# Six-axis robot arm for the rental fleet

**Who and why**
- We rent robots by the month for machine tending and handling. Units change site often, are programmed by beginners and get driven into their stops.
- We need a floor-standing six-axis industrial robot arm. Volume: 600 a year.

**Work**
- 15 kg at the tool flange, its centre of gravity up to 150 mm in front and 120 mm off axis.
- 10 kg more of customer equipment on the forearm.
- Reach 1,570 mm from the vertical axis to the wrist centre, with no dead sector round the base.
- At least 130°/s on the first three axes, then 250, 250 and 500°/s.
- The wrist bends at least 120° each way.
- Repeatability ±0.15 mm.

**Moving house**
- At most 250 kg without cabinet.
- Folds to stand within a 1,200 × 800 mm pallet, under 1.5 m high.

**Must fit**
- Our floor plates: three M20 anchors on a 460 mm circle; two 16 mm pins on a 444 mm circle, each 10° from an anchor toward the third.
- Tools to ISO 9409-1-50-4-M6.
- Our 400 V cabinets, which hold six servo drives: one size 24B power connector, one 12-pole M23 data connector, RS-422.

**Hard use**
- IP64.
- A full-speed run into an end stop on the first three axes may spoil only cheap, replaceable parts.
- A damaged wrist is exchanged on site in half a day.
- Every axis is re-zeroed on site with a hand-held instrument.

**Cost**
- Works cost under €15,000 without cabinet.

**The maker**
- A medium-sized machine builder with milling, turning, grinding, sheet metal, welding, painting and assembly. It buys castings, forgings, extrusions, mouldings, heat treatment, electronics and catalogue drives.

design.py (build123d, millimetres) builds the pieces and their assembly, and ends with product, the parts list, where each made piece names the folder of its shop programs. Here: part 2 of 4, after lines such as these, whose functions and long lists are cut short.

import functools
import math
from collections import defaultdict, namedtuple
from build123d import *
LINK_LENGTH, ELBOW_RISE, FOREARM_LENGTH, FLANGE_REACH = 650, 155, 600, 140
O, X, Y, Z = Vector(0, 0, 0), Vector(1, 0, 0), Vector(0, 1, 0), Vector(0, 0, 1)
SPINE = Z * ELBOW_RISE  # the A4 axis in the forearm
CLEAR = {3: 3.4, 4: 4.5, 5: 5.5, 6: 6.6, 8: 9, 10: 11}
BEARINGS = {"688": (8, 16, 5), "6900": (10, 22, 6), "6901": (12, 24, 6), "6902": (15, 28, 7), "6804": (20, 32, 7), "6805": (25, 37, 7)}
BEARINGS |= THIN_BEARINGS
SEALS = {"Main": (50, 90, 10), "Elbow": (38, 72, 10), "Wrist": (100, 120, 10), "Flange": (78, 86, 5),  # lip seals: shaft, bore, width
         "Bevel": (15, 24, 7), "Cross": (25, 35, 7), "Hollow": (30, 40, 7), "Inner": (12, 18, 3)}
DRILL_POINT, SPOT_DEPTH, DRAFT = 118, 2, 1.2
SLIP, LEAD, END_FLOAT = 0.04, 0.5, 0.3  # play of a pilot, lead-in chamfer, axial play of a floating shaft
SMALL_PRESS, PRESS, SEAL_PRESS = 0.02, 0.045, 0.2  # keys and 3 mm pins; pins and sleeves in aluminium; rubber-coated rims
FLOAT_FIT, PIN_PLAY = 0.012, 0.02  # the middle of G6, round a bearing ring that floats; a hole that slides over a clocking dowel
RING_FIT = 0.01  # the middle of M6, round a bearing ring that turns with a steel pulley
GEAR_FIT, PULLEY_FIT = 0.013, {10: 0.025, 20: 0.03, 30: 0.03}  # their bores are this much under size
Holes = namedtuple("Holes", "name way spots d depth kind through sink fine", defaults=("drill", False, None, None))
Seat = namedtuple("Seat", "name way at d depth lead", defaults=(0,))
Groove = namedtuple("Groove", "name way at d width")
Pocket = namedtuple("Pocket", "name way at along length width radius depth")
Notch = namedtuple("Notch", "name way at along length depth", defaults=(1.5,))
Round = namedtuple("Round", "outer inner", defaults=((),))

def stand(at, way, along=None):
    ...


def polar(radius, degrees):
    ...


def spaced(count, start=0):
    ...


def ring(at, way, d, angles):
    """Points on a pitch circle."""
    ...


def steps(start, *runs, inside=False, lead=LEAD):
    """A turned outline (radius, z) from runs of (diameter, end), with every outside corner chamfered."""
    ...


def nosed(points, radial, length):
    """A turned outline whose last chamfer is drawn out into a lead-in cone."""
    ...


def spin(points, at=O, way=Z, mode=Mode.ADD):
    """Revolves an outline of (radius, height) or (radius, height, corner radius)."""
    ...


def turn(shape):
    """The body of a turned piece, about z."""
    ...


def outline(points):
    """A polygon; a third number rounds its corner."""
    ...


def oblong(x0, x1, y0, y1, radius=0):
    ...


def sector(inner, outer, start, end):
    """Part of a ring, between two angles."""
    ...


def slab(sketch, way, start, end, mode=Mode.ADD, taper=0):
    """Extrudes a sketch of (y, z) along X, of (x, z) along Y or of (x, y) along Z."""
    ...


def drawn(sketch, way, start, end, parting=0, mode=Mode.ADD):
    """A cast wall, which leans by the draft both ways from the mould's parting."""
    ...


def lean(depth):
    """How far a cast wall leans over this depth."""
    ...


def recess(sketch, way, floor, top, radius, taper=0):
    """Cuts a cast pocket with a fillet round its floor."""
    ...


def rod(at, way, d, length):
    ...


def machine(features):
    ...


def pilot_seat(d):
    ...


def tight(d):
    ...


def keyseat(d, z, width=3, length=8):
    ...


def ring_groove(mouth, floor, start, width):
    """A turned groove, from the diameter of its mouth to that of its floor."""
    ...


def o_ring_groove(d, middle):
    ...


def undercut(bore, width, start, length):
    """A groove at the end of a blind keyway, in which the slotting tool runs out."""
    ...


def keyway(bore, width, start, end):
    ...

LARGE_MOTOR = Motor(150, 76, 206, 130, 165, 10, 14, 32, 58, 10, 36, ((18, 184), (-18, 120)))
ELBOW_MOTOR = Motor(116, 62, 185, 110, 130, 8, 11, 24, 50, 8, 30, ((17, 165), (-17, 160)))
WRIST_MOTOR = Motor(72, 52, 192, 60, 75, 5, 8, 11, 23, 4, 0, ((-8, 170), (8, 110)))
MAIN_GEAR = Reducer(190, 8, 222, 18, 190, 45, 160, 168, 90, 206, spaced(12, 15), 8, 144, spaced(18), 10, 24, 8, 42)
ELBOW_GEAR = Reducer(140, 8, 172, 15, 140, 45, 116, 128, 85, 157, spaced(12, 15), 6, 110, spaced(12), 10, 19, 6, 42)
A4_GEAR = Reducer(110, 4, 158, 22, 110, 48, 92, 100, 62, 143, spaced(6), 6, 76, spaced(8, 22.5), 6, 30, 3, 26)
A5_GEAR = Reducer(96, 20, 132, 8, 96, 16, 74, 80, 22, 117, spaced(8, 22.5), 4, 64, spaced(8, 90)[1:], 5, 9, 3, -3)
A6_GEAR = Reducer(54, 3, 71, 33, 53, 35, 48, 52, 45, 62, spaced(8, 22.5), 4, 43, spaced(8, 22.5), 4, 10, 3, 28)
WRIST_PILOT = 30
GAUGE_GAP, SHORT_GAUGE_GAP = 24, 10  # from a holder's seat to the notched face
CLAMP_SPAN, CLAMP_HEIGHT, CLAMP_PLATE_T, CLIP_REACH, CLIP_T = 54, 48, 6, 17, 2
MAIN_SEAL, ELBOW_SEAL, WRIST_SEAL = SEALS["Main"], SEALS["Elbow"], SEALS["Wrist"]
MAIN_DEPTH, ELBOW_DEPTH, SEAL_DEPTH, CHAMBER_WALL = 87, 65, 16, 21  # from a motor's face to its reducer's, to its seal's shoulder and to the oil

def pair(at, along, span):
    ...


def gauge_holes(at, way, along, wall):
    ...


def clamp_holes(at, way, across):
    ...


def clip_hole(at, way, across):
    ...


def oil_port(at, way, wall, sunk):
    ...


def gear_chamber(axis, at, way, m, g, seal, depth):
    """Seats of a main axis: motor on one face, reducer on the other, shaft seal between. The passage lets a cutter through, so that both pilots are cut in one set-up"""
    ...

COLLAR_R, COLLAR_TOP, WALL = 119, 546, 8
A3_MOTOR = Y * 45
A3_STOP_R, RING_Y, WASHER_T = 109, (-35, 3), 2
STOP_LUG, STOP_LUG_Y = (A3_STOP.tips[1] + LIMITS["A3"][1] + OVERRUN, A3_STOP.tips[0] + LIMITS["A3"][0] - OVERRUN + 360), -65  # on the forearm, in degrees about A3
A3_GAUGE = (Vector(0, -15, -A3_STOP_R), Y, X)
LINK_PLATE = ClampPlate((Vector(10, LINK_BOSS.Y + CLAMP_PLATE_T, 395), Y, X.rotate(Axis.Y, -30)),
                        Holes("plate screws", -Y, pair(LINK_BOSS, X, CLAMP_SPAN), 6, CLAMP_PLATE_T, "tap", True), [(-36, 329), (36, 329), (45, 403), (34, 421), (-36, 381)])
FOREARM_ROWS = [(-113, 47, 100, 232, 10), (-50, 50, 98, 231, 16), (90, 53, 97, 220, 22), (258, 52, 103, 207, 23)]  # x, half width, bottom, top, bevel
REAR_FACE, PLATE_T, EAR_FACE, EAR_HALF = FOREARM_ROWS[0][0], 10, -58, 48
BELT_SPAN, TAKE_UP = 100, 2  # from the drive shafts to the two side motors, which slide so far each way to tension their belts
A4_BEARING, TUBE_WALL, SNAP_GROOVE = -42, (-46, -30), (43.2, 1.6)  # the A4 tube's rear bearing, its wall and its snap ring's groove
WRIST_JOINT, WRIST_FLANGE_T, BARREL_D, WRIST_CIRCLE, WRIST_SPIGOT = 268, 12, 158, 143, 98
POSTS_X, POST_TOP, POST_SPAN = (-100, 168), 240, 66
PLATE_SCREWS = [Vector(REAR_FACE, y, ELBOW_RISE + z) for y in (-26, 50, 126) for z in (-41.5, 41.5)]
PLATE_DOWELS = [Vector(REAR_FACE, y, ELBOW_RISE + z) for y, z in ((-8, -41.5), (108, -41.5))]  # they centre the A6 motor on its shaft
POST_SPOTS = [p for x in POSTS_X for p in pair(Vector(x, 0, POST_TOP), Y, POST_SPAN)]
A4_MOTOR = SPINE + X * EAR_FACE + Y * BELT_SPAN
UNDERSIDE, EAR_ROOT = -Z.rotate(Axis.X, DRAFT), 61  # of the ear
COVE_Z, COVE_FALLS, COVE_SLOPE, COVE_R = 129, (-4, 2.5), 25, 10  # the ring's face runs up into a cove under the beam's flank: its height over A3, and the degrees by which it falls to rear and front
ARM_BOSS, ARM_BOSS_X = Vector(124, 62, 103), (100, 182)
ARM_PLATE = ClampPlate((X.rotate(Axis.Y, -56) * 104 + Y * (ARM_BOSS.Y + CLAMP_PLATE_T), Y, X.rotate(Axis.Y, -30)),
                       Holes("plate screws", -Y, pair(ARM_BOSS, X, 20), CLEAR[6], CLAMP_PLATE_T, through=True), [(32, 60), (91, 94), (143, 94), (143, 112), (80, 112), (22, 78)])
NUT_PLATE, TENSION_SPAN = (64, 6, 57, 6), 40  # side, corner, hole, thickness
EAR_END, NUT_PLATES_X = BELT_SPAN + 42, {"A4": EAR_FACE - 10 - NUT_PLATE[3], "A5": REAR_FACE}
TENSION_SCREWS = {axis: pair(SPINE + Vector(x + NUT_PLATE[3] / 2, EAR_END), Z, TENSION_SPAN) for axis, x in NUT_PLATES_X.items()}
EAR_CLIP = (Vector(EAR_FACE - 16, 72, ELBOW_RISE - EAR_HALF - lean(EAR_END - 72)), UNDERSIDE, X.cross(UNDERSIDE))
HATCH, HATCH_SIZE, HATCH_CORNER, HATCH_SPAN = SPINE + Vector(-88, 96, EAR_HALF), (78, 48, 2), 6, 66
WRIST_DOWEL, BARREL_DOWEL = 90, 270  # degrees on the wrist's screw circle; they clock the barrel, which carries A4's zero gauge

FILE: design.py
def sliding_motor_seat(axis, at, wall):
    """A long hole guides the motor's spigot; its screws pass through wide holes into a nut plate"""
    m = WRIST_MOTOR
    return [Pocket(f"{axis} motor slot", -X, at, Y, m.pilot + 0.1 + 2 * TAKE_UP, m.pilot + 0.1, m.pilot / 2 + 0.05, wall),
            Holes(f"{axis} motor screws", -X, ring(at, X, m.circle, spaced(4, 45)), m.screw + 2 * TAKE_UP, wall, through=True)]


FOREARM_FEATURES = [
    Seat("A3 reducer flange", -Y, Y * RING_Y[0], 176, 15),
    *gear_chamber("A3", A3_MOTOR, Y, ELBOW_MOTOR, ELBOW_GEAR, ELBOW_SEAL, ELBOW_DEPTH),
    Holes("range limiters", -Y, ring(Y * RING_Y[0], -Y, 2 * A3_STOP_R, (54, 84, 114)), 15, 16),
    Holes("rear range limiters", -Y, ring(Y * RING_Y[0], -Y, 2 * A3_STOP_R, (144, 174, 204)), 15, RING_Y[1] - RING_Y[0], through=True),
    Pocket("gauge seat", Y, Vector(0, RING_Y[1], -A3_STOP_R - 8), X, 56, 42, 6, RING_Y[1] - A3_GAUGE[0].Y),
    *gauge_holes(*A3_GAUGE, 20),
    Seat("wrist spigot", X, SPINE + X * WRIST_JOINT, WRIST_SPIGOT, 5, 1),
    Holes("wrist screws", X, ring(SPINE + X * WRIST_JOINT, X, WRIST_CIRCLE, spaced(12, 15)), CLEAR[6], WRIST_FLANGE_T, through=True),
    Seat("A4 tube bearing", -X, SPINE + X * TUBE_WALL[0], BEARINGS["6806"][1], A4_BEARING + 7 - TUBE_WALL[0], LEAD),
    Groove("snap ring", -X, SPINE + X * (A4_BEARING - SNAP_GROOVE[1]), *SNAP_GROOVE),
    Seat("A4 tube passage", -X, SPINE + X * (A4_BEARING + 7), 39, TUBE_WALL[1] - A4_BEARING - 7),
    *sliding_motor_seat("A4", A4_MOTOR - X * 10, 10),
    Pocket("A4 nut plate's seat", -X, A4_MOTOR - X * 14, Y, NUT_PLATE[0] + 2 * TAKE_UP + 1, NUT_PLATE[0] + 2, 6.5, 4),
    Holes("tension screws", Y, [p for spots in TENSION_SCREWS.values() for p in spots], CLEAR[3], 8, through=True, sink=(8, 1)),
    Pocket("hatch seat", Z, HATCH + Vector(-2, 0, 2), Y, HATCH_SIZE[0] + 2, HATCH_SIZE[1] + 6, 6.5, HATCH_SIZE[2] + 2),
    Pocket("belt window", Z, HATCH - Z * HATCH_SIZE[2], Y, 54, 36, 8.5, 13),
    Holes("hatch screws", Z, pair(HATCH - Z * HATCH_SIZE[2], Y, HATCH_SPAN), 4, 12, "tap", True),
    Holes("wrist dowel", X, ring(SPINE + X * WRIST_JOINT, X, WRIST_CIRCLE, [WRIST_DOWEL]), 5 + PIN_PLAY, WRIST_FLANGE_T, "ream", True),
    Holes("motor plate dowels", -X, PLATE_DOWELS, 5, 11, "ream"),
    Holes("motor plate screws", -X, PLATE_SCREWS, 5, 12, "tap"),
    Holes("load posts", Z, POST_SPOTS, 8, 14, "tap"),
    Holes("clamp plate", Y, ARM_PLATE.screws.spots, 6, 18, "tap"), clip_hole(*EAR_CLIP)._replace(depth=16)]


def forearm_section(row, inset):
    _, half, bottom, top, bevel = row
    y, z0, z1, b = half - inset, bottom + inset, top - inset, bevel - inset / 4
    right = [(*p, 12 - inset / 2) for p in ((y - b, z0), (y, z0 + b), (y, z1 - b), (y - b, z1))]
    return outline([(0, z0 - lean(y - b)), *right, (0, z1 + lean(y - b)), *[(-u, v, r) for u, v, r in right[::-1]]])


def cove_section(inset):
    y, reach = RING_Y[0] + inset, 40
    return outline([(y, -100), (y, 0, COVE_R + inset), (y - reach, reach * math.tan(math.radians(COVE_SLOPE))), (y - reach, -100)])


def cove(inset):
    """The room under the beam's flank, in which the link arm's lug passes."""
    with BuildPart(mode=Mode.PRIVATE) as room:
        for fall, mode in zip(COVE_FALLS, (Mode.ADD, Mode.INTERSECT)):
            extrude(Pos(0, 0, COVE_Z + 0.6 * inset) * Rot(0, fall, 0) * (Plane.YZ * cove_section(inset)), 300, both=True, mode=mode)
    return room.part


def forearm_beam(inset):
    return Solid.make_loft([(Plane.YZ.offset(row[0]) * forearm_section(row, inset)).outer_wire() for row in FOREARM_ROWS]) - cove(inset)


def ear_outline():
    root = EAR_HALF + lean(EAR_END)
    return Pos(0, ELBOW_RISE) * outline([(0, -root), (EAR_END, -EAR_HALF, 12), (EAR_END, EAR_HALF, 12), (0, root)])


@functools.cache
def forearm_casting():
    flange = WRIST_JOINT - WRIST_FLANGE_T
    with BuildPart() as room:
        add(forearm_beam(WALL))
        slab(oblong(-130, TUBE_WALL[1], 0, 300), Y, -80, 80, Mode.SUBTRACT)
        spin([(0, -80), (122, -80), (122, 5), (100, 30), (0, 30)], O, Y, Mode.SUBTRACT)
        add(rod(SPINE + X * (flange - 10), X, 78, 30))
        slab(oblong(POSTS_X[1] - 10, POSTS_X[1] + 10, 200, 250), Y, -60, 60, Mode.SUBTRACT)
    with BuildPart() as boss:
        _, y, z = ARM_BOSS
        slab(oblong(*ARM_BOSS_X, 80, 140), Y, 0, y, taper=DRAFT)
        slab(outline([(0, z - 10 - lean(y)), (y, z - 10, 2), (y, z + 10, 4), (48, 130), (0, 130)]), X, 0, flange, Mode.INTERSECT)
    with BuildPart() as ear:
        slab(ear_outline(), X, REAR_FACE, 0)
        slab(outline([(EAR_FACE + 4 + lean(EAR_ROOT), 0), (EAR_FACE + 4, EAR_ROOT), (EAR_FACE, EAR_ROOT), (EAR_FACE, EAR_END), (0, EAR_END), (0, 0)]), Z, 0, 300, Mode.SUBTRACT)
    with BuildPart() as forearm:
        add(forearm_beam(0))
        spin([(0, RING_Y[0]), (122, RING_Y[0], 2), (123, RING_Y[1], 3), (92.5, RING_Y[1], 3), (91, 26, 4), (82, 26, 3), (80, A3_MOTOR.Y), (0, A3_MOTOR.Y)], O, Y)
        slab(outline([(-112, 40), (60, 40), (100, 66), (108, 92, 12), (150, 104), (-112, 112)]), Y, 0, RING_Y[0], taper=DRAFT)
        slab(oblong(-28, 28, 80, 104), Y, 0, 22, taper=DRAFT)  # a web fills the narrow gap between hub and beam
        add(ear.part)
        spin([(0, flange - 14), (52, flange - 14), (65, flange), (BARREL_D / 2, flange, 2), (BARREL_D / 2, WRIST_JOINT), (0, WRIST_JOINT)], SPINE, X)
        for x in POSTS_X:
            end = POST_SPAN / 2 + 11
            half = [(11, -end, 10.5), (11 + lean(end), 0), (11, end, 10.5)]
            slab(Pos(x, 0) * outline([*half, *[(-u, -v, *r) for u, v, *r in half]]), Z, 190, POST_TOP)
        for way in (-Y, Z):
            spin([(0, 160), (4, 160, 2), (10, flange), (0, flange)], SPINE + way * 52, X)
        slab(sector(91, 124, *STOP_LUG), Y, STOP_LUG_Y, 0, taper=-DRAFT)
        slab(oblong(-25, 25, -135, -110, 4), Y, 0, RING_Y[0], taper=DRAFT)  # the gauge's pad
        add(boss.part)
        add(room.part, mode=Mode.SUBTRACT)
        spin([(0, -CHAMBER_WALL), (52, -CHAMBER_WALL, 5), (57, -28), (67, -28), (68.5, -85), (0, -85)], A3_MOTOR, Y, Mode.SUBTRACT)
        recess(Pos(0, ELBOW_RISE) * outline([(-37, -35, 24), (BELT_SPAN + 36, -35, 8), (BELT_SPAN + 36, 35, 8), (-37, 35, 8)]), X, EAR_FACE - 12, REAR_FACE, 2)
        add(rod(SPINE + X * TUBE_WALL[0], -X, 62, 30), mode=Mode.SUBTRACT)
        slab(oblong(-18, 36, ELBOW_RISE + 43, ELBOW_RISE + 62, 8), X, REAR_FACE, EAR_FACE, Mode.SUBTRACT)
    return forearm.part


def make_forearm():
    with BuildPart() as forearm:
        add(forearm_casting())
        machine(FOREARM_FEATURES)
    return forearm.part


A6_MOTOR = SPINE + X * (REAR_FACE - PLATE_T)
A5_MOTOR = A6_MOTOR + Y * BELT_SPAN
PLATE_FEATURES = [
    Seat("A6 motor pilot", -X, A6_MOTOR, pilot_seat(WRIST_MOTOR.pilot), PLATE_T, LEAD),
    Holes("A6 motor screws", -X, ring(A6_MOTOR, X, WRIST_MOTOR.circle, spaced(4, 45)), 5, PLATE_T, "tap", True),
    *sliding_motor_seat("A5", A5_MOTOR, PLATE_T),
    Holes("dowels", -X, [p - X * PLATE_T for p in PLATE_DOWELS], 5 + SLIP, PLATE_T, "ream", True),
    Holes("plate screws", -X, [p - X * PLATE_T for p in PLATE_SCREWS], CLEAR[5], PLATE_T, through=True)]


def make_motor_plate():
    with BuildPart() as plate:
        flank = Pos(0, COVE_Z - REAR_FACE * math.tan(math.radians(COVE_FALLS[0]))) * cove_section(0)
        slab(forearm_section(FOREARM_ROWS[0], 0) - flank, X, REAR_FACE - PLATE_T, REAR_FACE)
        slab(ear_outline(), X, REAR_FACE - PLATE_T, REAR_FACE)
        fillet([e for e in plate.edges().filter_by(Axis.X) if e.is_interior], 5.5)
        machine(PLATE_FEATURES)
    return plate.part


def clamp_plate_holes(p):
    return [p.screws, clamp_holes(*p.seat)._replace(depth=CLAMP_PLATE_T, through=True)]


def clamp_plate_outline(p):
    return outline([(*corner, 6) for corner in p.corners])


def clamp_plate(p):
    with BuildPart() as plate:
        slab(clamp_plate_outline(p), Y, p.seat[0].Y - CLAMP_PLATE_T, p.seat[0].Y)
        machine(clamp_plate_holes(p))
    return plate.part


def make_link_clamp_plate():
    return clamp_plate(LINK_PLATE)


def make_arm_clamp_plate():
    return clamp_plate(ARM_PLATE)


def make_belt_hatch():
    with BuildPart() as hatch:
        with BuildSketch():
            RectangleRounded(*HATCH_SIZE[:2], HATCH_CORNER)
            with Locations(pair(O, X, HATCH_SPAN)):
                Circle(CLEAR[4] / 2, mode=Mode.SUBTRACT)
        extrude(amount=HATCH_SIZE[2])
    return hatch.part


NUT_PLATE_FEATURES = [Holes("motor screws", Z, ring(Z * NUT_PLATE[3], Z, WRIST_MOTOR.circle, spaced(4, 45)), WRIST_MOTOR.screw, NUT_PLATE[3], "tap", True),
                      Holes("tension screws", X, pair(Vector(NUT_PLATE[0], 0, NUT_PLATE[3]) / 2, Y, TENSION_SPAN), 3, 14, "tap", True)]


def make_nut_plate():
    side, corner, hole, thickness = NUT_PLATE
    with BuildPart() as plate:
        with BuildSketch():
            RectangleRounded(side, side, corner)
            Circle(hole / 2, mode=Mode.SUBTRACT)
        extrude(amount=thickness)
        machine(NUT_PLATE_FEATURES)
    return plate.part


# ---------------------------------------------------------------- wrist; its origin is where A4, A5 and A6 meet
A4_CASE, A4_GAP = -307, -221
FORK_FACE = A4_CASE + A4_GEAR.length
A5_BEVEL, A6_BEVEL = -182, -135  # the two cross shafts in the neck
FORK_GAP, GAP_END, CHEEK_Y, CHEEK_R = (-55, 66), -103, 88, 53
BELT_FLOOR, BELT_FACE, BELT_COVER_T, BELT_CASE_R, BELT_CASE_END = -67, -97, 8, 63, -217
FORK_ROWS = [(-220, -75, 75, 75, 73), (-195, -76, 75, 74.5, 71), (-170, -78, 76, 73, 66), (-145, -80, 80, 70, 52), (-120, -80, 86, 67, 32), (-95, -80, CHEEK_Y, 64, 14)]  # x, right, left, half height, corner
CAP_D, CAP_FLOOR, PLUG_D, PLUG = 80, 78, 52, Vector(-185, 78, 0)
# A bevel shaft is built up in its cartridge on the bench, and its gear passes through the cartridge's seat
CARTRIDGE_D, CARTRIDGE_FACE, CARTRIDGE_FLANGE, CARTRIDGE_FLAT = 44, 60, 70, 22.5  # the face is so far from the gear's apex
CARTRIDGE_SCREWS = (56, (60, 120, 240, 300))
JOURNAL_D = 92  # under the A4 seal's steel ring
IDLERS, IDLER_THROW = {"A6": Vector(-55, 0, 15.5), "A5": Vector(-88, 0, 17.2)}, 2.5  # the wrist belts' idlers, half way through their eccentrics' throw
IDLER_SCREWS = {axis: at + X * side * IDLER_THROW for (axis, at), side in zip(IDLERS.items(), (1, -1))}
SWIVEL_R, SWIVEL_Y, NOSE_R, NOSE_END = 66, (-53, FORK_GAP[1] - A5_GEAR.length), 52, 108
# The swivel's nose lies flat on a pad at 136 degrees, and would meet the fork at 140
A5_BUFFER, A5_STOP, NOSE_ROOM = (24, 40, 10), 136, 139
A5_BUFFER_SEATS = [Rot(half_turn, 0, 0) * Rot(0, -A5_STOP, 0) * stand(Vector(NOSE_END - A5_BUFFER[0] / 2, 0, NOSE_R + A5_BUFFER[2]), -Z) for half_turn in (0, 180)]
# The neck holds 0.33 l of gear oil ISO VG 150 and the swivel 0.22 l, half their free room, so that a gear of each pair dips in it; filler and drain change places as the wrist turns.
FORK_PLUGS = [(Vector(-126, -31, 45), Z, 25, 24), (Vector(-166, -26, -63), -Z, 14, 24)]  # seat, way out, wall, depth of the spot face
BELT_COVER_SCREWS = ([(-211, 0)] + [(x, side * z) for x, z in ((-206, 52), (-146, 56), (-89, 56), (-32, 56)) for side in (1, -1)] + [polar(56, a) for a in (-60, 0, 60)])
BELT_COVER_DOWELS, BRACKET_CIRCLE = ((-176, -56), (-60, 56)), 60
RETAINER_FACE = GAP_END - SPOT_DEPTH  # milled with the bearing's seat
A6_BEARING = RETAINER_FACE - BEARINGS["688"][2]
RETAINER, RETAINER_O_RING, RETAINER_SCREWS = (30, 25, 4), (18, 1.5), [Vector(x, y) for x in (-11, 11) for y in (-9, 9)]
A4_GAUGE = (Vector(-240, 74, 0), Y, Z)
A5_GAUGE = (Vector(-88, CAP_FLOOR, 0), Y, Z)


FORK_FEATURES = [
    Seat("hollow gear bearings", -X, X * FORK_FACE, BEARINGS["6906"][1], 29, LEAD),
    Seat("gear passage", -X, X * (FORK_FACE + 29), 43.5, 4),
    Holes("A4 output screws", -X, ring(X * FORK_FACE, X, A4_GEAR.out_circle, A4_GEAR.out_angles), 6, 18, "tap"),
    Seat("retainer's face", X, X * GAP_END, 42, SPOT_DEPTH),
    Seat("A6 shaft bearing", X, X * RETAINER_FACE, *BEARINGS["688"][1:], LEAD),
    Holes("A6 shaft passage", X, [X * A6_BEARING], 13, 8, through=True),
    Holes("retainer screws", X, [Vector(RETAINER_FACE, p.X, p.Y) for p in RETAINER_SCREWS], 3, 6.8, "tap"),
    Pocket("cartridge flanges", -Y, Vector((A5_BEVEL + A6_BEVEL) / 2, BELT_FACE, 0), X, A6_BEVEL - A5_BEVEL + 2 * CARTRIDGE_FLAT + 3, 78, 10.5, -BELT_FACE - CARTRIDGE_FACE),
    *[Seat("cartridge", -Y, Vector(x, -CARTRIDGE_FACE, 0), CARTRIDGE_D, 25, LEAD) for x in (A5_BEVEL, A6_BEVEL)],
    Holes("cartridge screws", -Y, [p for x in (A5_BEVEL, A6_BEVEL) for p in ring(Vector(x, -CARTRIDGE_FACE, 0), -Y, *CARTRIDGE_SCREWS)], 4, 11, "tap"),
    Holes("idler seats", -Y, [p + Y * BELT_FLOOR for p in IDLER_SCREWS.values()], 23, 1, "spot", True),
    Holes("idler screws", -Y, [p + Y * (BELT_FLOOR + 1) for p in IDLER_SCREWS.values()], 5, 11, "tap", True),
    Seat("swivel bearing", -Y, Y * BELT_FLOOR, BEARINGS["6813"][1], 10, LEAD),
    Seat("swivel bearing shoulder", -Y, Y * (BELT_FLOOR + 10), 80, 2),
    Holes("cover screws", -Y, [Vector(x, BELT_FACE, z) for x, z in BELT_COVER_SCREWS], 5, 12, "tap"),
    Holes("cover dowels", -Y, [Vector(x, BELT_FACE, z) for x, z in BELT_COVER_DOWELS], 5, 11, "ream"),
    Seat("cap recess", Y, Y * CHEEK_Y, CAP_D, CHEEK_Y - CAP_FLOOR),
    Seat("cap pilot", Y, Y * CAP_FLOOR, WRIST_PILOT, CAP_FLOOR - FORK_GAP[1], LEAD),
    Holes("A5 output screws", Y, ring(Y * CAP_FLOOR, Y, A5_GEAR.out_circle, A5_GEAR.out_angles), CLEAR[5], 12, through=True),
    Holes("A5 dowel", Y, ring(Y * CAP_FLOOR, Y, A5_GEAR.out_circle, [90]), 5, 12, "ream", True),
    Seat("access plug", Y, PLUG, PLUG_D, 8, 1),
    Seat("access hole", Y, PLUG - Y * 8, PLUG_D - 4, 16),
    Pocket("gauge recess", Y, Vector(-93, CHEEK_Y + 1, 0), Z, 70, 42, 12, CHEEK_Y + 1 - CAP_FLOOR),
    *gauge_holes(*A5_GAUGE, 12),
    *[f for port in FORK_PLUGS for f in oil_port(*port)]]


def belt_case_outline(inset=0):
    r, end = BELT_CASE_R - inset, BELT_CASE_END + inset
    with BuildSketch() as shape:
        with BuildLine():
            Polyline((0, r), (end, r), (end, -r), (0, -r))
            ThreePointArc((0, -r), (r, 0), (0, r))
        make_face()
        fillet(shape.vertices().group_by(Axis.X)[0], 14)
    return shape.sketch


def fork_section(x, right, left, half, corner):
    top = [(left, half - lean(left), corner), (0, half), (right, half - lean(right), corner)]
    return Plane.YZ.offset(x) * outline([*top, *[(y, -z, *r) for y, z, *r in top[::-1]]])


@functools.cache
def fork_casting():
    x, _, _, ridge, corner = FORK_ROWS[-1]
    tip, half = polar(CHEEK_R, 83), ridge - lean(CHEEK_Y)
    with BuildPart() as cheek:
        with BuildSketch(Plane.XZ.offset(-CHEEK_Y)):
            with BuildLine():
                Polyline(tip, (x, half), (x, -half), (tip[0], -tip[1]))
                TangentArc(tip, (tip[0], -tip[1]), tangent=(tip[0] - x, tip[1] - half))
            make_face()
        extrude(amount=40, taper=-DRAFT)
        fillet([e for e in cheek.faces().sort_by(Axis.Y)[-1].edges() if e.center().X > x + 1], corner - 1)
    with BuildPart() as room:
        spin([(0, -213), (62, -213, 8), (58, -150, 12), (0, -150)], O, X)
        slab(oblong(-170, A6_BEVEL + 24, -24, 24, 22), Y, -40, 36)
        slab(oblong(-230, 0, -80, 80), Y, -35, -90, Mode.SUBTRACT)
        slab(outline([(-110, -19.5), (-118, -11.5), (-118, 40), (-110, 40)]), Z, -30, 30, Mode.SUBTRACT)  # keeps the retainer's screws out of the oil
    with BuildPart() as fork:
        loft([fork_section(*row) for row in FORK_ROWS])
        add(cheek.part)
        slab(belt_case_outline(), Y, BELT_FACE, -35, taper=-DRAFT)
        slab(oblong(GAP_END, 100, *FORK_GAP, 9), Z, -90, 90, Mode.SUBTRACT)
        for side in (1, -1):  # ribs along the belt cheek's inner edges
            slab(Pos(0, side * 54) * oblong(GAP_END - 2, -65, -7, 7, 4), Y, FORK_GAP[0] - 1, FORK_GAP[0] + 1.5)
        for way in ring(O, Y, 2, (NOSE_ROOM, -NOSE_ROOM)):  # room for the swivel's nose at both ends of its travel
            spin([(0, 60), (54, 60), (54, 123, 5), (44, 146, 8), (0, 146)], O, way, Mode.SUBTRACT)
        with BuildSketch(*A5_BUFFER_SEATS):
            RectangleRounded(A5_BUFFER[0] + 6, A5_BUFFER[1] + 6, 4)
        extrude(amount=2 * A5_BUFFER[2], mode=Mode.SUBTRACT)
        spin([(0, FORK_FACE), *steps(FORK_FACE, (JOURNAL_D, -215), lead=1), (0, -215)], O, X)
        spin([(0, -23), (34.5, -23), (33, 0, 2), (0, 0)], PLUG, Y)
        add(room.part, mode=Mode.SUBTRACT)
        recess(belt_case_outline(13), Y, BELT_FLOOR, BELT_FACE, 3, DRAFT)
    return fork.part


def make_fork():
    with BuildPart() as fork:
        add(fork_casting())
        machine(FORK_FEATURES)
    return fork.part


BELT_COVER_Y, HEAD_SINK = BELT_FACE - BELT_COVER_T, 4.5


def head_recess(x, z):
    """Room for a cover screw's head, open to the nearest edge."""
    out = (Vector(x, 0, z) - X * min(max(x, BELT_CASE_END + BELT_CASE_R), 0)).normalized()
    return Pocket("screw head", -Y, Vector(x, BELT_COVER_Y, z) + out * 6, out, 23, 11, 5.5, HEAD_SINK)


BELT_COVER_FEATURES = [
    *[head_recess(x, z) for x, z in BELT_COVER_SCREWS],
    Seat("room for the idler's screw", Y, IDLER_SCREWS["A5"] + Y * BELT_FACE, 14, 2),
    *[Pocket("pry notch", Y, Vector(x, BELT_FACE, side * (BELT_CASE_R + 1)), X, 14, 10, 3, 1.5) for x, side in ((-160, -1), (-46, 1))],
    Holes("screws", -Y, [Vector(x, BELT_COVER_Y, z) for x, z in BELT_COVER_SCREWS], CLEAR[5], BELT_COVER_T, through=True),
    Holes("dowels", Y, [Vector(x, BELT_FACE, z) for x, z in BELT_COVER_DOWELS], 5 + SLIP, BELT_COVER_T, "ream", True),
    Holes("tool cable bracket", -Y, ring(Y * BELT_COVER_Y, Y, BRACKET_CIRCLE, spaced(4, 45)), 5, BELT_COVER_T, "tap", True),
    Pocket("label recess", -Y, Vector(-108, BELT_COVER_Y, 0), X, 112, 66, 4, 0.6)]


def belt_cover_plate():
    with BuildPart() as plate:
        slab(belt_case_outline(), Y, BELT_FACE, BELT_COVER_Y)
        chamfer(plate.faces().sort_by(Axis.Y)[0].edges(), 1)
    return plate.part


def make_belt_cover():
    with BuildPart() as cover:
        add(belt_cover_plate())
        machine(BELT_COVER_FEATURES)
    return cover.part


NOSE_GAUGE, NOSE_BORE, NOSE_CIRCLE, A6_CASE = Vector(88, 49, 0), 80, 94, 70
FLANGE_SEAL, FLANGE_SEAL_X = SEALS["Flange"], 100  # its lip looks outward and keeps the zero gauge dry; the gap in front of it is packed with grease
TRUNNION_PILOT, TRUNNION_CIRCLE, LUG_Y = 44, 54, (18, 34)
SWIVEL_PLUGS = [(Y * -12 + way * (SWIVEL_R - 4), way, 11, 5) for way in (Z, -Z)]
SWIVEL_FEATURES = [
    Seat("A5 reducer flange", Y, Y * NOSE_R, 2 * SWIVEL_R + 2, NOSE_R - SWIVEL_Y[1]),
    Seat("A5 reducer pilot", Y, Y * SWIVEL_Y[1], pilot_seat(A5_GEAR.pilot), A5_GEAR.pilot_length + 1, LEAD),
    Holes("A5 reducer screws", Y, ring(Y * SWIVEL_Y[1], Y, A5_GEAR.case_circle, A5_GEAR.case_angles), 4, 13, "tap"),
    Pocket("gauge seat", Y, Vector(NOSE_GAUGE.X, NOSE_R + 1, 0), Z, 50, 26, 4, NOSE_R + 1 - NOSE_GAUGE.Y),
    *gauge_holes(NOSE_GAUGE, Y, Z, 14),
    Holes("notch pin's seat", Y, [Vector(A5_GAUGE[0].X, LUG_Y[1] + SPOT_DEPTH, 0)], 30, SPOT_DEPTH, "spot", True),
    Holes("notch pin", Y, [Vector(A5_GAUGE[0].X, LUG_Y[1], 0)], 8, LUG_Y[1] - LUG_Y[0], "ream", True),
    Seat("trunnion pilot", -Y, Y * SWIVEL_Y[0], TRUNNION_PILOT, 12, LEAD),
    Holes("trunnion screws", -Y, ring(Y * SWIVEL_Y[0], Y, TRUNNION_CIRCLE, spaced(4, 45)), 4, 12, "tap", True),
    Seat("nose bore", X, X * NOSE_END, NOSE_BORE, NOSE_END - CARTRIDGE_FACE),
    Seat("flange seal and nose ring", X, X * NOSE_END, FLANGE_SEAL[1], NOSE_END - FLANGE_SEAL_X, 1),
    Seat("cartridge", X, X * CARTRIDGE_FACE, CARTRIDGE_D, 15, 1),
    Holes("A6 reducer screws", X, ring(X * CARTRIDGE_FACE, X, A6_GEAR.case_circle, A6_GEAR.case_angles), 4, 19, "tap", True),
    Holes("nose ring screws", X, ring(X * NOSE_END, X, NOSE_CIRCLE, spaced(8, 22.5)), 4, 8, "tap"),
    *[f for port in SWIVEL_PLUGS for f in oil_port(*port)]]


@functools.cache
def swivel_casting():
    tip, top = A5_GAUGE[0].X - 9.5, LUG_Y[1] + SPOT_DEPTH  # the zero notch's lug passes the bearing retainer at 4 mm
    with BuildPart() as lug:
        slab(outline([(-55, -16), (tip, -11, 9), (tip - lean(11), 0), (tip, 11, 9), (-55, 16)]), Y, LUG_Y[0] - 1, top + 1)
        slab(outline([(LUG_Y[0], 0), (LUG_Y[0] + lean(16), -16), (top - lean(16), -16), (top, 0), (top - lean(16), 16), (LUG_Y[0] + lean(16), 16)]), X, -120, 0, Mode.INTERSECT)
    with BuildPart() as swivel:
        spin([(0, SWIVEL_Y[0]), (SWIVEL_R - 2, SWIVEL_Y[0], 8), (SWIVEL_R, SWIVEL_Y[1] + 2), (0, SWIVEL_Y[1] + 2)], O, Y)
        spin([(0, 20), (NOSE_R - 4, 20), (NOSE_R - 3, 68), (NOSE_R, 74), (NOSE_R, NOSE_END), (0, NOSE_END)], O, X)
        drawn(oblong(NOSE_GAUGE.X - 17, NOSE_GAUGE.X + 17, 20, NOSE_R + 1, 2), Z, -29, 29)
        add(lug.part)
        with BuildSketch(Plane.XZ.offset(-25)):
            Circle(52)
            add(oblong(-60, CARTRIDGE_FACE - 15, -60, 60), mode=Mode.INTERSECT)
        extrude(amount=66, mode=Mode.SUBTRACT)
    return swivel.part


def make_swivel():
    with BuildPart() as swivel:
        add(swivel_casting())
        machine(SWIVEL_FEATURES)
    return swivel.part

def turned_piece(shape, features=(), keyways=(), grooves=()):
    with BuildPart() as piece:
        turn(shape)
        for groove in grooves:
            ring_groove(*groove)
        machine(features)
        for k in keyways:
            keyway(*k)
    return piece.part


# The two rings of the wrist's fixed part are turned about z, which is the wrist's x.
ADAPTER_FACE, BARREL_FACE = WRIST_JOINT - FOREARM_LENGTH, A4_CASE + A4_GEAR.flange_length
ADAPTER = Round(steps(ADAPTER_FACE - 4, (WRIST_SPIGOT - SLIP, ADAPTER_FACE), (BARREL_D, A4_CASE)),
                steps(ADAPTER_FACE - 4, (88, A4_CASE - 12), (pilot_seat(A4_GEAR.pilot), A4_CASE), inside=True))
ADAPTER_FEATURES = [Holes("forearm screws", -Z, ring(Z * ADAPTER_FACE, Z, WRIST_CIRCLE, spaced(12, 15)), 6, 15, "tap"),
                    Holes("barrel screws", -Z, ring(Z * ADAPTER_FACE, Z, A4_GEAR.case_circle, A4_GEAR.case_angles), CLEAR[6], 25, through=True, sink=(11, 8)),
                    Holes("forearm dowel", -Z, ring(Z * ADAPTER_FACE, Z, WRIST_CIRCLE, [WRIST_DOWEL]), 5, 12, "ream"),
                    Holes("barrel dowel", -Z, ring(Z * ADAPTER_FACE, Z, WRIST_CIRCLE, [BARREL_DOWEL]), 5 + PIN_PLAY, 25, "ream", True)]
BARREL = Round([(BARREL_D / 2 - LEAD, BARREL_FACE), (BARREL_D / 2, BARREL_FACE + LEAD), (BARREL_D / 2, -262), (76, A4_GAP - 1), (75, A4_GAP)],
               steps(BARREL_FACE, (pilot_seat(A4_GEAR.body), A4_GAP - WRIST_SEAL[2] - 1), (WRIST_SEAL[1], A4_GAP), inside=True))
BARREL_GAUGE = Vector(A4_GAUGE[0].Y, 0, A4_GAUGE[0].X)
BARREL_FEATURES = [Holes("barrel screws", -Z, ring(Z * BARREL_FACE, Z, A4_GEAR.case_circle, A4_GEAR.case_angles), 6, 13, "tap"),
                   Holes("dowel", -Z, ring(Z * BARREL_FACE, Z, WRIST_CIRCLE, [BARREL_DOWEL]), 5, 12, "ream"),
                   Pocket("gauge seat", X, BARREL_GAUGE + X * 5, Y, 66, 26, 4, 5), *gauge_holes(BARREL_GAUGE, X, Y, 20)]
# The A4 seal runs on a hardened, ground ring, which is shrunk on the fork in a jig that clocks its notch
SEAL_RING = Round(steps(FORK_FACE + 0.5, (WRIST_SEAL[0], FORK_ROWS[0][0]), lead=1), steps(FORK_FACE + 0.5, (JOURNAL_D - 2 * PRESS, FORK_ROWS[0][0]), inside=True))
SEAL_RING_FEATURES = [Notch("A4 zero notch", X, BARREL_GAUGE - X * GAUGE_GAP, Z, 4)]
CAP = Round(steps(FORK_GAP[1] - 3, (WRIST_PILOT - SLIP, CAP_FLOOR), (CAP_D - 1, CAP_FLOOR + 7), (48, CHEEK_Y + 1), lead=1))
CAP_FEATURES = [Holes("screws", Z, ring(Z * (CAP_FLOOR + 7), Z, A5_GEAR.out_circle, A5_GEAR.out_angles), CLEAR[5], 7, through=True),
                Holes("dowel", Z, ring(Z * (CAP_FLOOR + 7), Z, A5_GEAR.out_circle, [90]), CLEAR[5], 7, through=True)]
# ISO 9409-1-50-4-M6, with three more M6 holes: pitch circle 50, recess 31.5 H7, pilot 63 h8, pin hole 6 H7
FLANGE_BACK, FLANGE_RIM = A6_CASE + A6_GEAR.length, 128
SKIRT_D, SKIRT_END = 2 * (NOSE_GAUGE.Y - SHORT_GAUGE_GAP), NOSE_GAUGE.X - 7  # a ground skirt reaches back round the reducer and carries the seal and the zero notch
TOOL_FLANGE = Round(nosed(steps(SKIRT_END, (SKIRT_D, FLANGE_RIM), (82, FLANGE_RIM + 5), (63, FLANGE_REACH))[::-1], 1, -2.5)[::-1],
                    steps(SKIRT_END, (A6_GEAR.flange + 1, FLANGE_BACK - 4), (pilot_seat(A6_GEAR.output), FLANGE_BACK), (26, FLANGE_REACH - 6), (31.5, FLANGE_REACH), inside=True))
TOOL_FLANGE_FEATURES = [Holes("tool screws", Z, ring(Z * FLANGE_REACH, Z, 50, spaced(8, 90)[1:]), 6, 12, "tap"),
                        Holes("tool pin", Z, ring(Z * FLANGE_REACH, Z, 50, [90]), 6, 12, "ream"),
                        Holes("output screws", Z, ring(Z * FLANGE_REACH, Z, A6_GEAR.out_circle, A6_GEAR.out_angles), CLEAR[4], FLANGE_REACH - FLANGE_BACK, through=True, sink=(8, 4.5)),
                        Notch("A6 zero notch", X, Vector(SKIRT_D / 2, 0, NOSE_GAUGE.X), Z, 4)]
NOSE_RING_T = 9
NOSE_RING = Round(steps(NOSE_END - 2.5, (FLANGE_SEAL[1] - SLIP, NOSE_END), (2 * NOSE_R, NOSE_END + NOSE_RING_T), (85, FLANGE_RIM - 5)), steps(NOSE_END - 2.5, (SKIRT_D + 0.6, FLANGE_RIM - 5), inside=True))
NOSE_RING_FEATURES = [Holes("screws", Z, ring(Z * (NOSE_END + NOSE_RING_T), Z, NOSE_CIRCLE, spaced(8, 22.5)), CLEAR[4], NOSE_RING_T, through=True, sink=(8, 3.5))]


def make_wrist_adapter():
    return turned_piece(ADAPTER, ADAPTER_FEATURES)


def make_wrist_barrel():
    return turned_piece(BARREL, BARREL_FEATURES)


def make_seal_ring():
    return turned_piece(SEAL_RING, SEAL_RING_FEATURES)


def make_nose_ring():
    return turned_piece(NOSE_RING, NOSE_RING_FEATURES)


def make_cheek_cap():
    return turned_piece(CAP, CAP_FEATURES)


def make_tool_flange():
    return turned_piece(TOOL_FLANGE, TOOL_FLANGE_FEATURES)


# ---------------------------------------------------------------- wrist drive; each piece is turned about z
def shaft(start, *runs, bore=0, cone=(0.3, 0.3), tail=0.3):
    outer = nosed(steps(start, *runs, lead=0.3)[::-1], tail, -tail)[::-1]
    return Round(nosed(outer, *cone), steps(start, (bore, runs[-1][1]), lead=0) if bore else ())


def sleeve(bore, start, *runs):
    return Round(steps(start, *runs), steps(start, (bore, runs[-1][1]), inside=True))


REAR = -FOREARM_LENGTH  # the forearm's origin, seen from the wrist centre
# Spiral mitre gears. Their working flanks are milled to within 0.01, hardened, and then lapped in pairs, which stay together.
# The shop has no bevel generator: the spiral is flatter and the flanks lean more than usual, so that a mill reaches them from the toe
MITRE_MODULE, MITRE_TEETH, MITRE_PRESSURE, MITRE_SPIRAL, MITRE_BACKLASH = 2, 20, 25, 17, 0.1
MITRE_TOE, MITRE_HEEL, SHIM = 15.5, 23, 0.5  # from the apex; the shim behind each gear is picked to set its backlash and contact
BEVEL_SEAT, BEVEL_END, CROSS_SEAT = 30, 64, 56  # from the apex: a bevel shaft's bearings lie between the first two; the hollow cross shaft's outer one
HOLLOW_SEAT, HOLLOW_END = A5_BEVEL - FORK_FACE - 29, A5_BEVEL - FORK_FACE - 3  # likewise for the hollow gear on A4's axis
INNER_BEARING = A5_BEVEL - 24  # in the hollow gear; it carries the A6 input shaft
# The wrist slides onto the two tubes before their motors are fitted: each is turned by its pulley until its round-ended key drops in, one after the other.
# The A6 shaft follows from the rear in the same way. Their cones and the sockets' mouths catch 2.5 mm or more of sag.
A5_SOCKET, A6_SOCKET, SOCKET_DEPTH, SHAFT_CONE, SOCKET_LEAD = -279, -232, 20, (2, 3.5), 1.2
BELT_PITCH, BELT_WIDTH, BELT_BACK, REAR_TEETH, WRIST_TEETH, PULLEY_WIDTH, PULLEY_RIM = 5, 9, 1.75, 32, 24, 13, 1.25  # HTD 5M
EDGE, RIM = PULLEY_WIDTH / 2, PULLEY_WIDTH / 2 - PULLEY_RIM
GROOVE_DEPTH, GROOVE_ROOT, GROOVE_TIP, PULLEY_LEAD = 2.1, 1.6, 0.5, 1.5  # ISO 13050 H5M: depth, root and tip radius; the chamfer that leads a belt on
A4_BELT_X, A5_BELT_X, A6_BELT_Y, A5_BELT_Y = -80, -101, -75.5, -89.5  # the middles of the four belts
A5_BEARING, A5_TUBE_END = -68, -81  # in the forearm; the A5 tube's bearing lies in the A4 pulley
CROSS_BEARING = EDGE - A6_BELT_Y - BEARINGS["6900"][2]  # and the A5 cross shaft's in the hollow pulley
GEAR_KEY = 22.5


def bevel_shaft(belt):
    return (shaft(MITRE_TOE, (tight(10), BEVEL_SEAT + 0.2), (tight(12), BEVEL_SEAT + 6), (SEALS["Bevel"][0], BEVEL_END - 6), (tight(12), BEVEL_END - 0.2), (tight(10), EDGE - belt)),
            [(10, GEAR_KEY), (10, -belt)])


SHAFTS = {  # outline, and the diameter and place of each keyseat
    "A4 tube": (shaft(REAR + A5_BEARING + 8, (tight(30), REAR + A4_BEARING + 7), (32, A4_CASE - A4_GEAR.pilot_length - 1), (A4_GEAR.bore - SLIP, A4_CASE + A4_GEAR.input_end), bore=24, cone=SHAFT_CONE),
                [(30, REAR - 52), (30, A4_CASE + 11, 3, 20)]),
    "A5 tube": (shaft(REAR + A5_TUBE_END, (tight(20), REAR + A5_BEARING + 7), (22, A5_SOCKET - 1), (20 - SLIP, A5_SOCKET + SOCKET_DEPTH - 1), bore=14, cone=SHAFT_CONE),
                [(20, REAR - 75), (20, A5_SOCKET + 8, 3, 12)]),
    # It runs at 5030 rpm, and would whirl at about 7000.
    "A6 shaft": (shaft(REAR - 99, (11 - SLIP, REAR + A5_TUBE_END - 0.5), (12, A6_SOCKET - END_FLOAT), (10 - SLIP, A6_SOCKET + SOCKET_DEPTH - 2), cone=SHAFT_CONE, tail=SOCKET_LEAD),
                 [(11, REAR - 91, WRIST_MOTOR.key, 12), (10, A6_SOCKET + 7, 3, 12)]),
    "A6 input shaft": (shaft(A6_SOCKET, (16, INNER_BEARING - 2), (14, INNER_BEARING), (tight(12), INNER_BEARING + 4), (12 - SLIP, A6_BEVEL - BEVEL_SEAT),
                             (tight(10), A6_BEVEL - MITRE_TOE), (9.4, A6_BEARING), (tight(8), RETAINER_FACE + 2.3)), [(10, A6_BEVEL - GEAR_KEY)]),
    "Short bevel shaft": bevel_shaft(A6_BELT_Y),
    "Long bevel shaft": bevel_shaft(A5_BELT_Y),
    "A5 cross shaft": (shaft(-41, (A5_GEAR.bore - SLIP, -23), (12 - SLIP, 22), (13, CROSS_BEARING), (tight(10), EDGE - A5_BELT_Y)), [(9, -32), (10, -A5_BELT_Y)])}
CLIP_GROOVE = (9, 6, RETAINER_FACE, 0.75)  # DIN 6799 size 6, in the A6 input shaft
A6_SOCKET_BORE, A6_SOCKET_KEYWAY = Holes("socket", -Z, [Z * A6_SOCKET], 10, SOCKET_DEPTH - 1, "ream"), (10, 3, A6_SOCKET - 1, A6_SOCKET + 15)
A6_SOCKET_MOUTH = Seat("lead-in", -Z, Z * A6_SOCKET, 10, 2, SOCKET_LEAD)
A6_RUN_OUT = Holes("the keyway's run-out", X, [Vector(8, 0, A6_SOCKET_KEYWAY[3])], 4, 5, through=True)
SPACERS = {"Gear spacer": sleeve(30.1, 0, (35, HOLLOW_END - HOLLOW_SEAT - 2 * BEARINGS["6906"][2])),
           "Short spacer": sleeve(10.1, 0, (15.5, -A6_BELT_Y - EDGE - 1 - BEVEL_END)),
           "Long spacer": sleeve(10.1, 0, (15.5, -A5_BELT_Y - EDGE - 1 - BEVEL_END))}


def keyseats(name):
    return [keyseat(*k) for k in SHAFTS[name][1]]


def drive_shaft(name):
    return turned_piece(SHAFTS[name][0], keyseats(name))


def make_a4_tube():
    return drive_shaft("A4 tube")


def make_a5_tube():
    return drive_shaft("A5 tube")


def make_a6_shaft():
    return drive_shaft("A6 shaft")


def make_a6_input_shaft():
    return turned_piece(SHAFTS["A6 input shaft"][0], [*keyseats("A6 input shaft"), A6_SOCKET_BORE, A6_SOCKET_MOUTH, A6_RUN_OUT], [A6_SOCKET_KEYWAY], [CLIP_GROOVE])


def make_short_bevel_shaft():
    return drive_shaft("Short bevel shaft")


def make_long_bevel_shaft():
    return drive_shaft("Long bevel shaft")


def make_a5_cross_shaft():
    return drive_shaft("A5 cross shaft")


def make_gear_spacer():
    return turned_piece(SPACERS["Gear spacer"])


def make_short_spacer():
    return turned_piece(SPACERS["Short spacer"])


def make_long_spacer():
    return turned_piece(SPACERS["Long spacer"])


CARTRIDGE_NOSE, CARTRIDGE_O_RING = BEVEL_SEAT - 3.5, CARTRIDGE_FACE - 6
CIRCLIP_GROOVE = (BEARINGS["6901"][1], 25.2, BEVEL_SEAT - 1.3, 1.3)  # DIN 472
CARTRIDGE_GROOVES = [o_ring_groove(CARTRIDGE_D, CARTRIDGE_O_RING), CIRCLIP_GROOVE]


def cartridge(end, *bores):
    return Round(steps(CARTRIDGE_NOSE, (CARTRIDGE_D - SLIP, CARTRIDGE_FACE), (CARTRIDGE_FLANGE, end)), steps(CARTRIDGE_NOSE, (BEARINGS["6901"][1], BEVEL_END), *bores, inside=True, lead=0.3))


FORK_CARTRIDGE = cartridge(-BELT_FLOOR, (21, -BELT_FLOOR))
FORK_CARTRIDGE_FEATURES = [Holes("screws", Z, ring(Z * -BELT_FLOOR, Z, *CARTRIDGE_SCREWS), CLEAR[4], 7, through=True, sink=(8, 4)),
                           *[Pocket("flat", Z, at, Y, 72, 16, 6, 7.5) for at in pair(Z * -BELT_FLOOR, X, 2 * CARTRIDGE_FLAT + 16)]]
SWIVEL_CARTRIDGE = cartridge(A6_CASE, (21, A6_CASE - A6_GEAR.pilot_length - 0.5), (pilot_seat(A6_GEAR.pilot), A6_CASE))
SWIVEL_CARTRIDGE_FEATURES = [Holes("screws", Z, ring(Z * A6_CASE, Z, A6_GEAR.case_circle, A6_GEAR.case_angles), CLEAR[4], A6_CASE - CARTRIDGE_FACE, through=True)]


def make_fork_cartridge():
    return turned_piece(FORK_CARTRIDGE, FORK_CARTRIDGE_FEATURES, grooves=CARTRIDGE_GROOVES)


def make_swivel_cartridge():
    return turned_piece(SWIVEL_CARTRIDGE, SWIVEL_CARTRIDGE_FEATURES, grooves=CARTRIDGE_GROOVES)


Mitre = namedtuple("Mitre", "blank hand keyways keyseats grooves", defaults=((), (), ()))  # the apex is at the origin; hand 1 is right
MITRE_RIM = [(17.85, MITRE_TOE), (21, 18.25), (21, 19), (17, MITRE_HEEL)]


def mitre_blank(runs, bores, mouth=0.3):
    return Round([*MITRE_RIM, (runs[0][0] / 2, MITRE_HEEL), *steps(MITRE_HEEL, *runs, lead=0.3)[2:]], nosed(steps(MITRE_TOE, *bores, inside=True, lead=0.3), -mouth, mouth))


GEAR_BACK, HOLLOW_MOUTH = BEVEL_SEAT - SHIM, A5_BEVEL - A5_SOCKET
PLAIN_MITRE = Mitre(mitre_blank([(16, GEAR_BACK)], [(10 - GEAR_FIT, GEAR_BACK)]), 1, [(10, 3, MITRE_TOE, GEAR_BACK)])
MITRES = {  # the two hollow ones are in one piece with their shafts, which leaves 4 mm under the roots
    "Mitre gear": PLAIN_MITRE,
    "Left mitre gear": PLAIN_MITRE._replace(hand=-1),
    "Hollow mitre gear": Mitre(mitre_blank([(33, HOLLOW_SEAT - SHIM), (tight(30), HOLLOW_END), (30 - SLIP, HOLLOW_END + 13), (28, HOLLOW_MOUTH)],
                                           [(BEARINGS["6701"][1] + FLOAT_FIT, A5_BEVEL - INNER_BEARING + 1), (17, HOLLOW_MOUTH - SOCKET_DEPTH), (20, HOLLOW_MOUTH)], SOCKET_LEAD),
                               -1, [(20, 3, HOLLOW_MOUTH - SOCKET_DEPTH + 2, HOLLOW_MOUTH)], grooves=[undercut(20, 3, HOLLOW_MOUTH - SOCKET_DEPTH, 4)]),
    "Hollow cross shaft": Mitre(mitre_blank([(30, GEAR_BACK), (tight(25), BEVEL_SEAT + 7), (25 - SLIP, CROSS_SEAT), (tight(20), CROSS_BEARING - 0.5)],
                                            [(SEALS["Inner"][1], MITRE_TOE + 3.5), (14, CROSS_BEARING - 0.5)]), -1, keyseats=[keyseat(20, 70)])}


def mitre_flank(z, side, hand, heights=(-1, -0.6, 0, 0.6, 1.2)):
    """Points from root to tip on one flank of the gap on +x, where it crosses the plane z: an involute on the back cone, wound along a spiral of even angle."""
    pitch_r = MITRE_MODULE * MITRE_TEETH / 2
    cone, angle, points = pitch_r * math.sqrt(2), math.radians(MITRE_PRESSURE), []
    for rho in (cone + height * MITRE_MODULE for height in heights):
        roll = math.acos(cone * math.cos(angle) / rho)
        half = (math.pi * MITRE_MODULE + MITRE_BACKLASH) / 4 / cone + math.tan(roll) - roll - math.tan(angle) + angle
        r = z * rho / (2 * cone - rho)
        twist = math.tan(math.radians(MITRE_SPIRAL)) * math.log(math.hypot(r, z) / cone)
        points.append(polar(r, math.degrees((side * half + hand * twist) * math.sqrt(2))))
    return points


def mitre_root(z, hand):
    """Three points of the gap's rounded floor."""
    return [mitre_flank(z, side, hand, [height])[0] for side, height in ((1, -1), (0, -1.2), (-1, -1))]


def first_gap(hand):
    return 180 / MITRE_TEETH * (hand > 0)


def mitre_gear(name):
    m = MITRES[name]
    with BuildPart() as gap:
        for z in (MITRE_TOE - 0.5, 17.5, 20, MITRE_HEEL - 0.5):
            left, right = (mitre_flank(z, side, m.hand) for side in (1, -1))
            with BuildSketch(Plane.XY.offset(z)):
                with BuildLine():
                    Spline(*left)
                    Spline(*right)
                    ThreePointArc(*mitre_root(z, m.hand))
                    Line(left[-1], right[-1])
                make_face()
        loft()
    with BuildPart() as gear:
        add(turned_piece(m.blank, m.keyseats, m.keyways, m.grooves))
        with PolarLocations(0, MITRE_TEETH, first_gap(m.hand)):
            add(gap.part, mode=Mode.SUBTRACT)
    return gear.part


def make_mitre_gear():
    return mitre_gear("Mitre gear")


def make_left_mitre_gear():
    return mitre_gear("Left mitre gear")


def make_hollow_mitre_gear():
    return mitre_gear("Hollow mitre gear")


def make_hollow_cross_shaft():
    return mitre_gear("Hollow cross shaft")


def pulley_d(teeth):
    return round(BELT_PITCH * teeth / math.pi - 1.14, 1)


Pulley = namedtuple("Pulley", "blank teeth free rim keyway features grooves")  # the teeth run from z = free to the rim
REAR_D, WRIST_D = pulley_d(REAR_TEETH), pulley_d(WRIST_TEETH)
HUB_D, HUB_END, HUB_SCREW_Z = 21, 16.5, 12  # on a wrist motor's shaft a hub slides on, and an M4 set screw holds it


def hub_screw(z):
    return Holes("set screw", Y, [Vector(0, HUB_D / 2, z)], 4, 5.5, "tap", True)


def pulley(teeth, bore, outer, inner=(), start=-EDGE, screw_z=None, grooves=()):
    lead = PULLEY_LEAD if start == -EDGE else 0.3
    blank = Round(nosed(steps(start, *outer, lead=0.3)[::-1], lead, -lead)[::-1], steps(start, *inner, (bore - PULLEY_FIT.get(bore, 0), outer[-1][1]), inside=True, lead=0.3))
    slot = (bore, WRIST_MOTOR.key if screw_z else 3, inner[-1][1] if inner else start, outer[-1][1])
    return Pulley(blank, teeth, -EDGE, RIM, slot, [hub_screw(screw_z)] if screw_z else [], grooves)


STEEL_PULLEYS = ("A4 pulley", "Hollow pulley")  # each carries a bearing, whose seat stays tight in steel when the hub is pressed on and when it is warm
PULLEY_SNAP_GROOVE = (32 - RING_FIT, 33, A5_BEARING - 1.3 - A4_BELT_X, 1.3)  # for a snap ring SB 32, which keeps the A5 tube's bearing from sliding back
PULLEYS = {  # a bearing in a pulley is of clearance C3 and sits in M6: its outer ring turns under the belt's pull
    "A4 motor pulley": pulley(REAR_TEETH, WRIST_MOTOR.shaft, [(HUB_D, -EDGE), (REAR_D, RIM), (REAR_D + 5, EDGE), (40, EDGE + 3)], start=-HUB_END, screw_z=-HUB_SCREW_Z),
    "A5 motor pulley": pulley(REAR_TEETH, WRIST_MOTOR.shaft, [(REAR_D, RIM), (REAR_D + 5, EDGE), (HUB_D, HUB_END)], screw_z=HUB_SCREW_Z),
    "A4 pulley": pulley(REAR_TEETH, 30, [(REAR_D, RIM), (REAR_D + 5, EDGE), (44, TUBE_WALL[0] - 2 - A4_BELT_X), (35.5, A4_BEARING - A4_BELT_X)],
                        [(34, A5_BEARING - 3.5 - A4_BELT_X), (PULLEY_SNAP_GROOVE[0], A5_BEARING + 7 - A4_BELT_X)], grooves=[PULLEY_SNAP_GROOVE]),
    "A5 pulley": pulley(REAR_TEETH, 20, [(REAR_D, RIM), (REAR_D + 5, EDGE), (31, A5_BEARING - 2 - A5_BELT_X), (25, A5_BEARING - A5_BELT_X)], [(HUB_D + 3, A5_TUBE_END - A5_BELT_X)]),
    "Wrist pulley": pulley(WRIST_TEETH, 10, [(WRIST_D, RIM), (WRIST_D + 4, EDGE), (15, EDGE + 1)]),
    "Hollow pulley": pulley(WRIST_TEETH, 20, [(WRIST_D, RIM), (WRIST_D + 4, EDGE), (26, -A6_BELT_Y - CROSS_SEAT - 9)], [(22 - RING_FIT, -A6_BELT_Y - CROSS_BEARING)])}


def groove_centres(teeth):
    """Of the groove on +x: the centres of its root's arc and of the tip's arc on +y, which touches both that and the rim."""
    root, tip = pulley_d(teeth) / 2 - GROOVE_DEPTH + GROOVE_ROOT, pulley_d(teeth) / 2 - GROOVE_TIP
    angle = math.acos((root ** 2 + tip ** 2 - (GROOVE_ROOT + GROOVE_TIP) ** 2) / (2 * root * tip))
    return X * root, Vector(*polar(tip, math.degrees(angle)))


def toothed_pulley(name):
    p = PULLEYS[name]
    root, tip = groove_centres(p.teeth)
    flank, rim = tip + (root - tip).normalized() * GROOVE_TIP, tip + tip.normalized() * GROOVE_TIP
    with BuildSketch() as groove:
        with BuildLine():
            RadiusArc(flank, rim, -GROOVE_TIP)
            Polyline(rim, rim + X, X * (rim.X + 1))
            mirror(about=Plane.XZ)
            ThreePointArc(flank, root - X * GROOVE_ROOT, (flank.X, -flank.Y))
        make_face()
    with BuildPart() as wheel:
        add(turned_piece(p.blank, grooves=p.grooves))
        with BuildSketch(Plane.XY.offset(p.free)):
            with PolarLocations(0, p.teeth):
                add(groove.sketch)
        extrude(amount=p.rim - p.free, mode=Mode.SUBTRACT)
        keyway(*p.keyway)
        machine(p.features)
    return wheel.part


def make_a4_motor_pulley():
    return toothed_pulley("A4 motor pulley")


def make_a5_motor_pulley():
    return toothed_pulley("A5 motor pulley")


def make_a4_pulley():
    return toothed_pulley("A4 pulley")


def make_a5_pulley():
    return toothed_pulley("A5 pulley")


def make_wrist_pulley():
    return toothed_pulley("Wrist pulley")


def make_hollow_pulley():
    return toothed_pulley("Hollow pulley")


# An idler's two rims guide its belt. It stands on an eccentric, which a pin spanner turns and one screw clamps.
IDLER_D, IDLER_RIM, IDLER_TOP = 40, 45, 5.5
IDLER = Round(steps(-EDGE, (IDLER_RIM, EDGE), lead=0.3), steps(-EDGE, (25, -3.5), (BEARINGS["6902"][1] - SMALL_PRESS, EDGE), inside=True))
IDLER_TRACK = (IDLER_RIM, IDLER_D, -RIM, 2 * RIM)
ECCENTRIC_D = 17
ECCENTRIC_NECK = (ECCENTRIC_D, 13, A5_BELT_Y - A6_BELT_Y - EDGE, PULLEY_WIDTH)  # the A6 belt passes the long eccentric here, over its whole throw


def eccentric(belt):
    foot = belt - BELT_FLOOR - 1
    return (shaft(foot, (ECCENTRIC_D, -3.5), (tight(15), IDLER_TOP)),
            [Holes("screw", Z, [Vector(IDLER_THROW, 0, IDLER_TOP)], 5.2, IDLER_TOP - foot, through=True), Holes("spanner", Z, [Vector(-4.5, 0, IDLER_TOP)], 2.5, 4)])


def make_idler():
    return turned_piece(IDLER, grooves=[IDLER_TRACK])


def make_short_eccentric():
    return turned_piece(*eccentric(A6_BELT_Y))


def make_long_eccentric():
    return turned_piece(*eccentric(A5_BELT_Y), grooves=[ECCENTRIC_NECK])


def make_belt(teeth, far, idler=None):
    """The belt's back, round two like pulleys on the origin and at x = far, and under its idler; its teeth are left off"""
    inner, outer = pulley_d(teeth) / 2 + 0.03, pulley_d(teeth) / 2 + BELT_BACK
    left, right, reach = X * min(far, 0), X * max(far, 0), outer + IDLER_D / 2 + 0.03
    ups = [(idler - p).normalized().rotate(Axis.Z, side * math.degrees(math.acos(reach / (idler - p).length))) if idler else Y for p, side in ((left, 1), (right, -1))]
    with BuildPart() as belt:
        with BuildSketch():
            for r, mode in ((outer, Mode.ADD), (inner, Mode.SUBTRACT)):
                with BuildLine():
                    Line(left - Y * r, right - Y * r)
                    tops = [ThreePointArc(p - Y * r, p + out * r, p + up * r) @ 1 for p, out, up in zip((left, right), (-X, X), ups)]
                    if idler:
                        first, last = (Line(top, idler - up * (reach - r)) @ 1 for top, up in zip(tops, ups))
                        ThreePointArc(first, idler - Y * (reach - r), last)
                    else:
                        Line(*tops)
                make_face(mode=mode)
        extrude(amount=BELT_WIDTH / 2, both=True)
    return belt.part


# The couplings stand as on their motors, whose face is z = 0; each comes off with its motor, and slides on the key of what it drives.
Coupling = namedtuple("Coupling", "blank motor seat groove")


def coupling(m, g, seal, depth, key_length):
    tip = -depth - g.input_end + 2
    blank = Round(steps(tip, (g.bore - SLIP, g.pilot_length + 1 - depth), (seal[0], -4), lead=1), steps(tip, (0, -m.shaft_length - 1), (m.shaft, -4), inside=True))
    return Coupling(blank, m, keyseat(g.bore, tip + 4 + key_length / 2, g.key, key_length), undercut(m.shaft, m.key, -m.shaft_length - 1, 5))


MAIN_COUPLING = coupling(LARGE_MOTOR, MAIN_GEAR, MAIN_SEAL, MAIN_DEPTH, 32)
ELBOW_COUPLING = coupling(ELBOW_MOTOR, ELBOW_GEAR, ELBOW_SEAL, ELBOW_DEPTH, 28)
A6_COUPLING, A6_COUPLING_FEATURES = sleeve(WRIST_MOTOR.shaft, A6_MOTOR.X - A5_TUBE_END + 1, (HUB_D, -4)), [hub_screw(-HUB_SCREW_Z)]


def motor_coupling(c):
    return turned_piece(c.blank, [c.seat], [(c.motor.shaft, c.motor.key, 2 - c.motor.shaft_length, 0)], [c.groove])


def make_main_coupling():
    return motor_coupling(MAIN_COUPLING)


def make_elbow_coupling():
    return motor_coupling(ELBOW_COUPLING)


def make_a6_coupling():
    return turned_piece(A6_COUPLING, A6_COUPLING_FEATURES, [(WRIST_MOTOR.shaft, WRIST_MOTOR.key, A6_COUPLING.outer[0][1], 0)])


TRUNNION_LIP = 1.5 - BELT_FLOOR
TRUNNION = Round(steps(BEVEL_SEAT, (TRUNNION_PILOT - SLIP, -SWIVEL_Y[0]), (tight(BEARINGS["6813"][0]), -BELT_FLOOR), (69, TRUNNION_LIP)),
                 steps(BEVEL_SEAT, (BEARINGS["6805"][1], BEVEL_SEAT + 7), (SEALS["Cross"][1], BEVEL_SEAT + 16), (32, CROSS_SEAT - 0.1), (BEARINGS["6904"][1], TRUNNION_LIP), inside=True, lead=0.3))
TRUNNION_FEATURES = [Holes("screws", Z, ring(Z * TRUNNION_LIP, Z, TRUNNION_CIRCLE, spaced(4, 45)), CLEAR[4], TRUNNION_LIP + SWIVEL_Y[0], through=True, sink=(8, 6))]
RETAINER_GROOVE = (RETAINER_O_RING[0] - 0.5, RETAINER_O_RING[0] + 3.5, 0, 1.1)
RETAINER_FEATURES = [Seat("room for the clip", -Z, O, 14, 2.8), Holes("screws", -Z, RETAINER_SCREWS, CLEAR[3], RETAINER[2], through=True)]


def make_bearing_retainer():
    with BuildPart() as retainer:
        with BuildSketch():
            RectangleRounded(*RETAINER[:2], 4)
        extrude(amount=RETAINER[2])
        ring_groove(*RETAINER_GROOVE)
        machine(RETAINER_FEATURES)
    return retainer.part


def make_trunnion():
    return turned_piece(TRUNNION, TRUNNION_FEATURES)
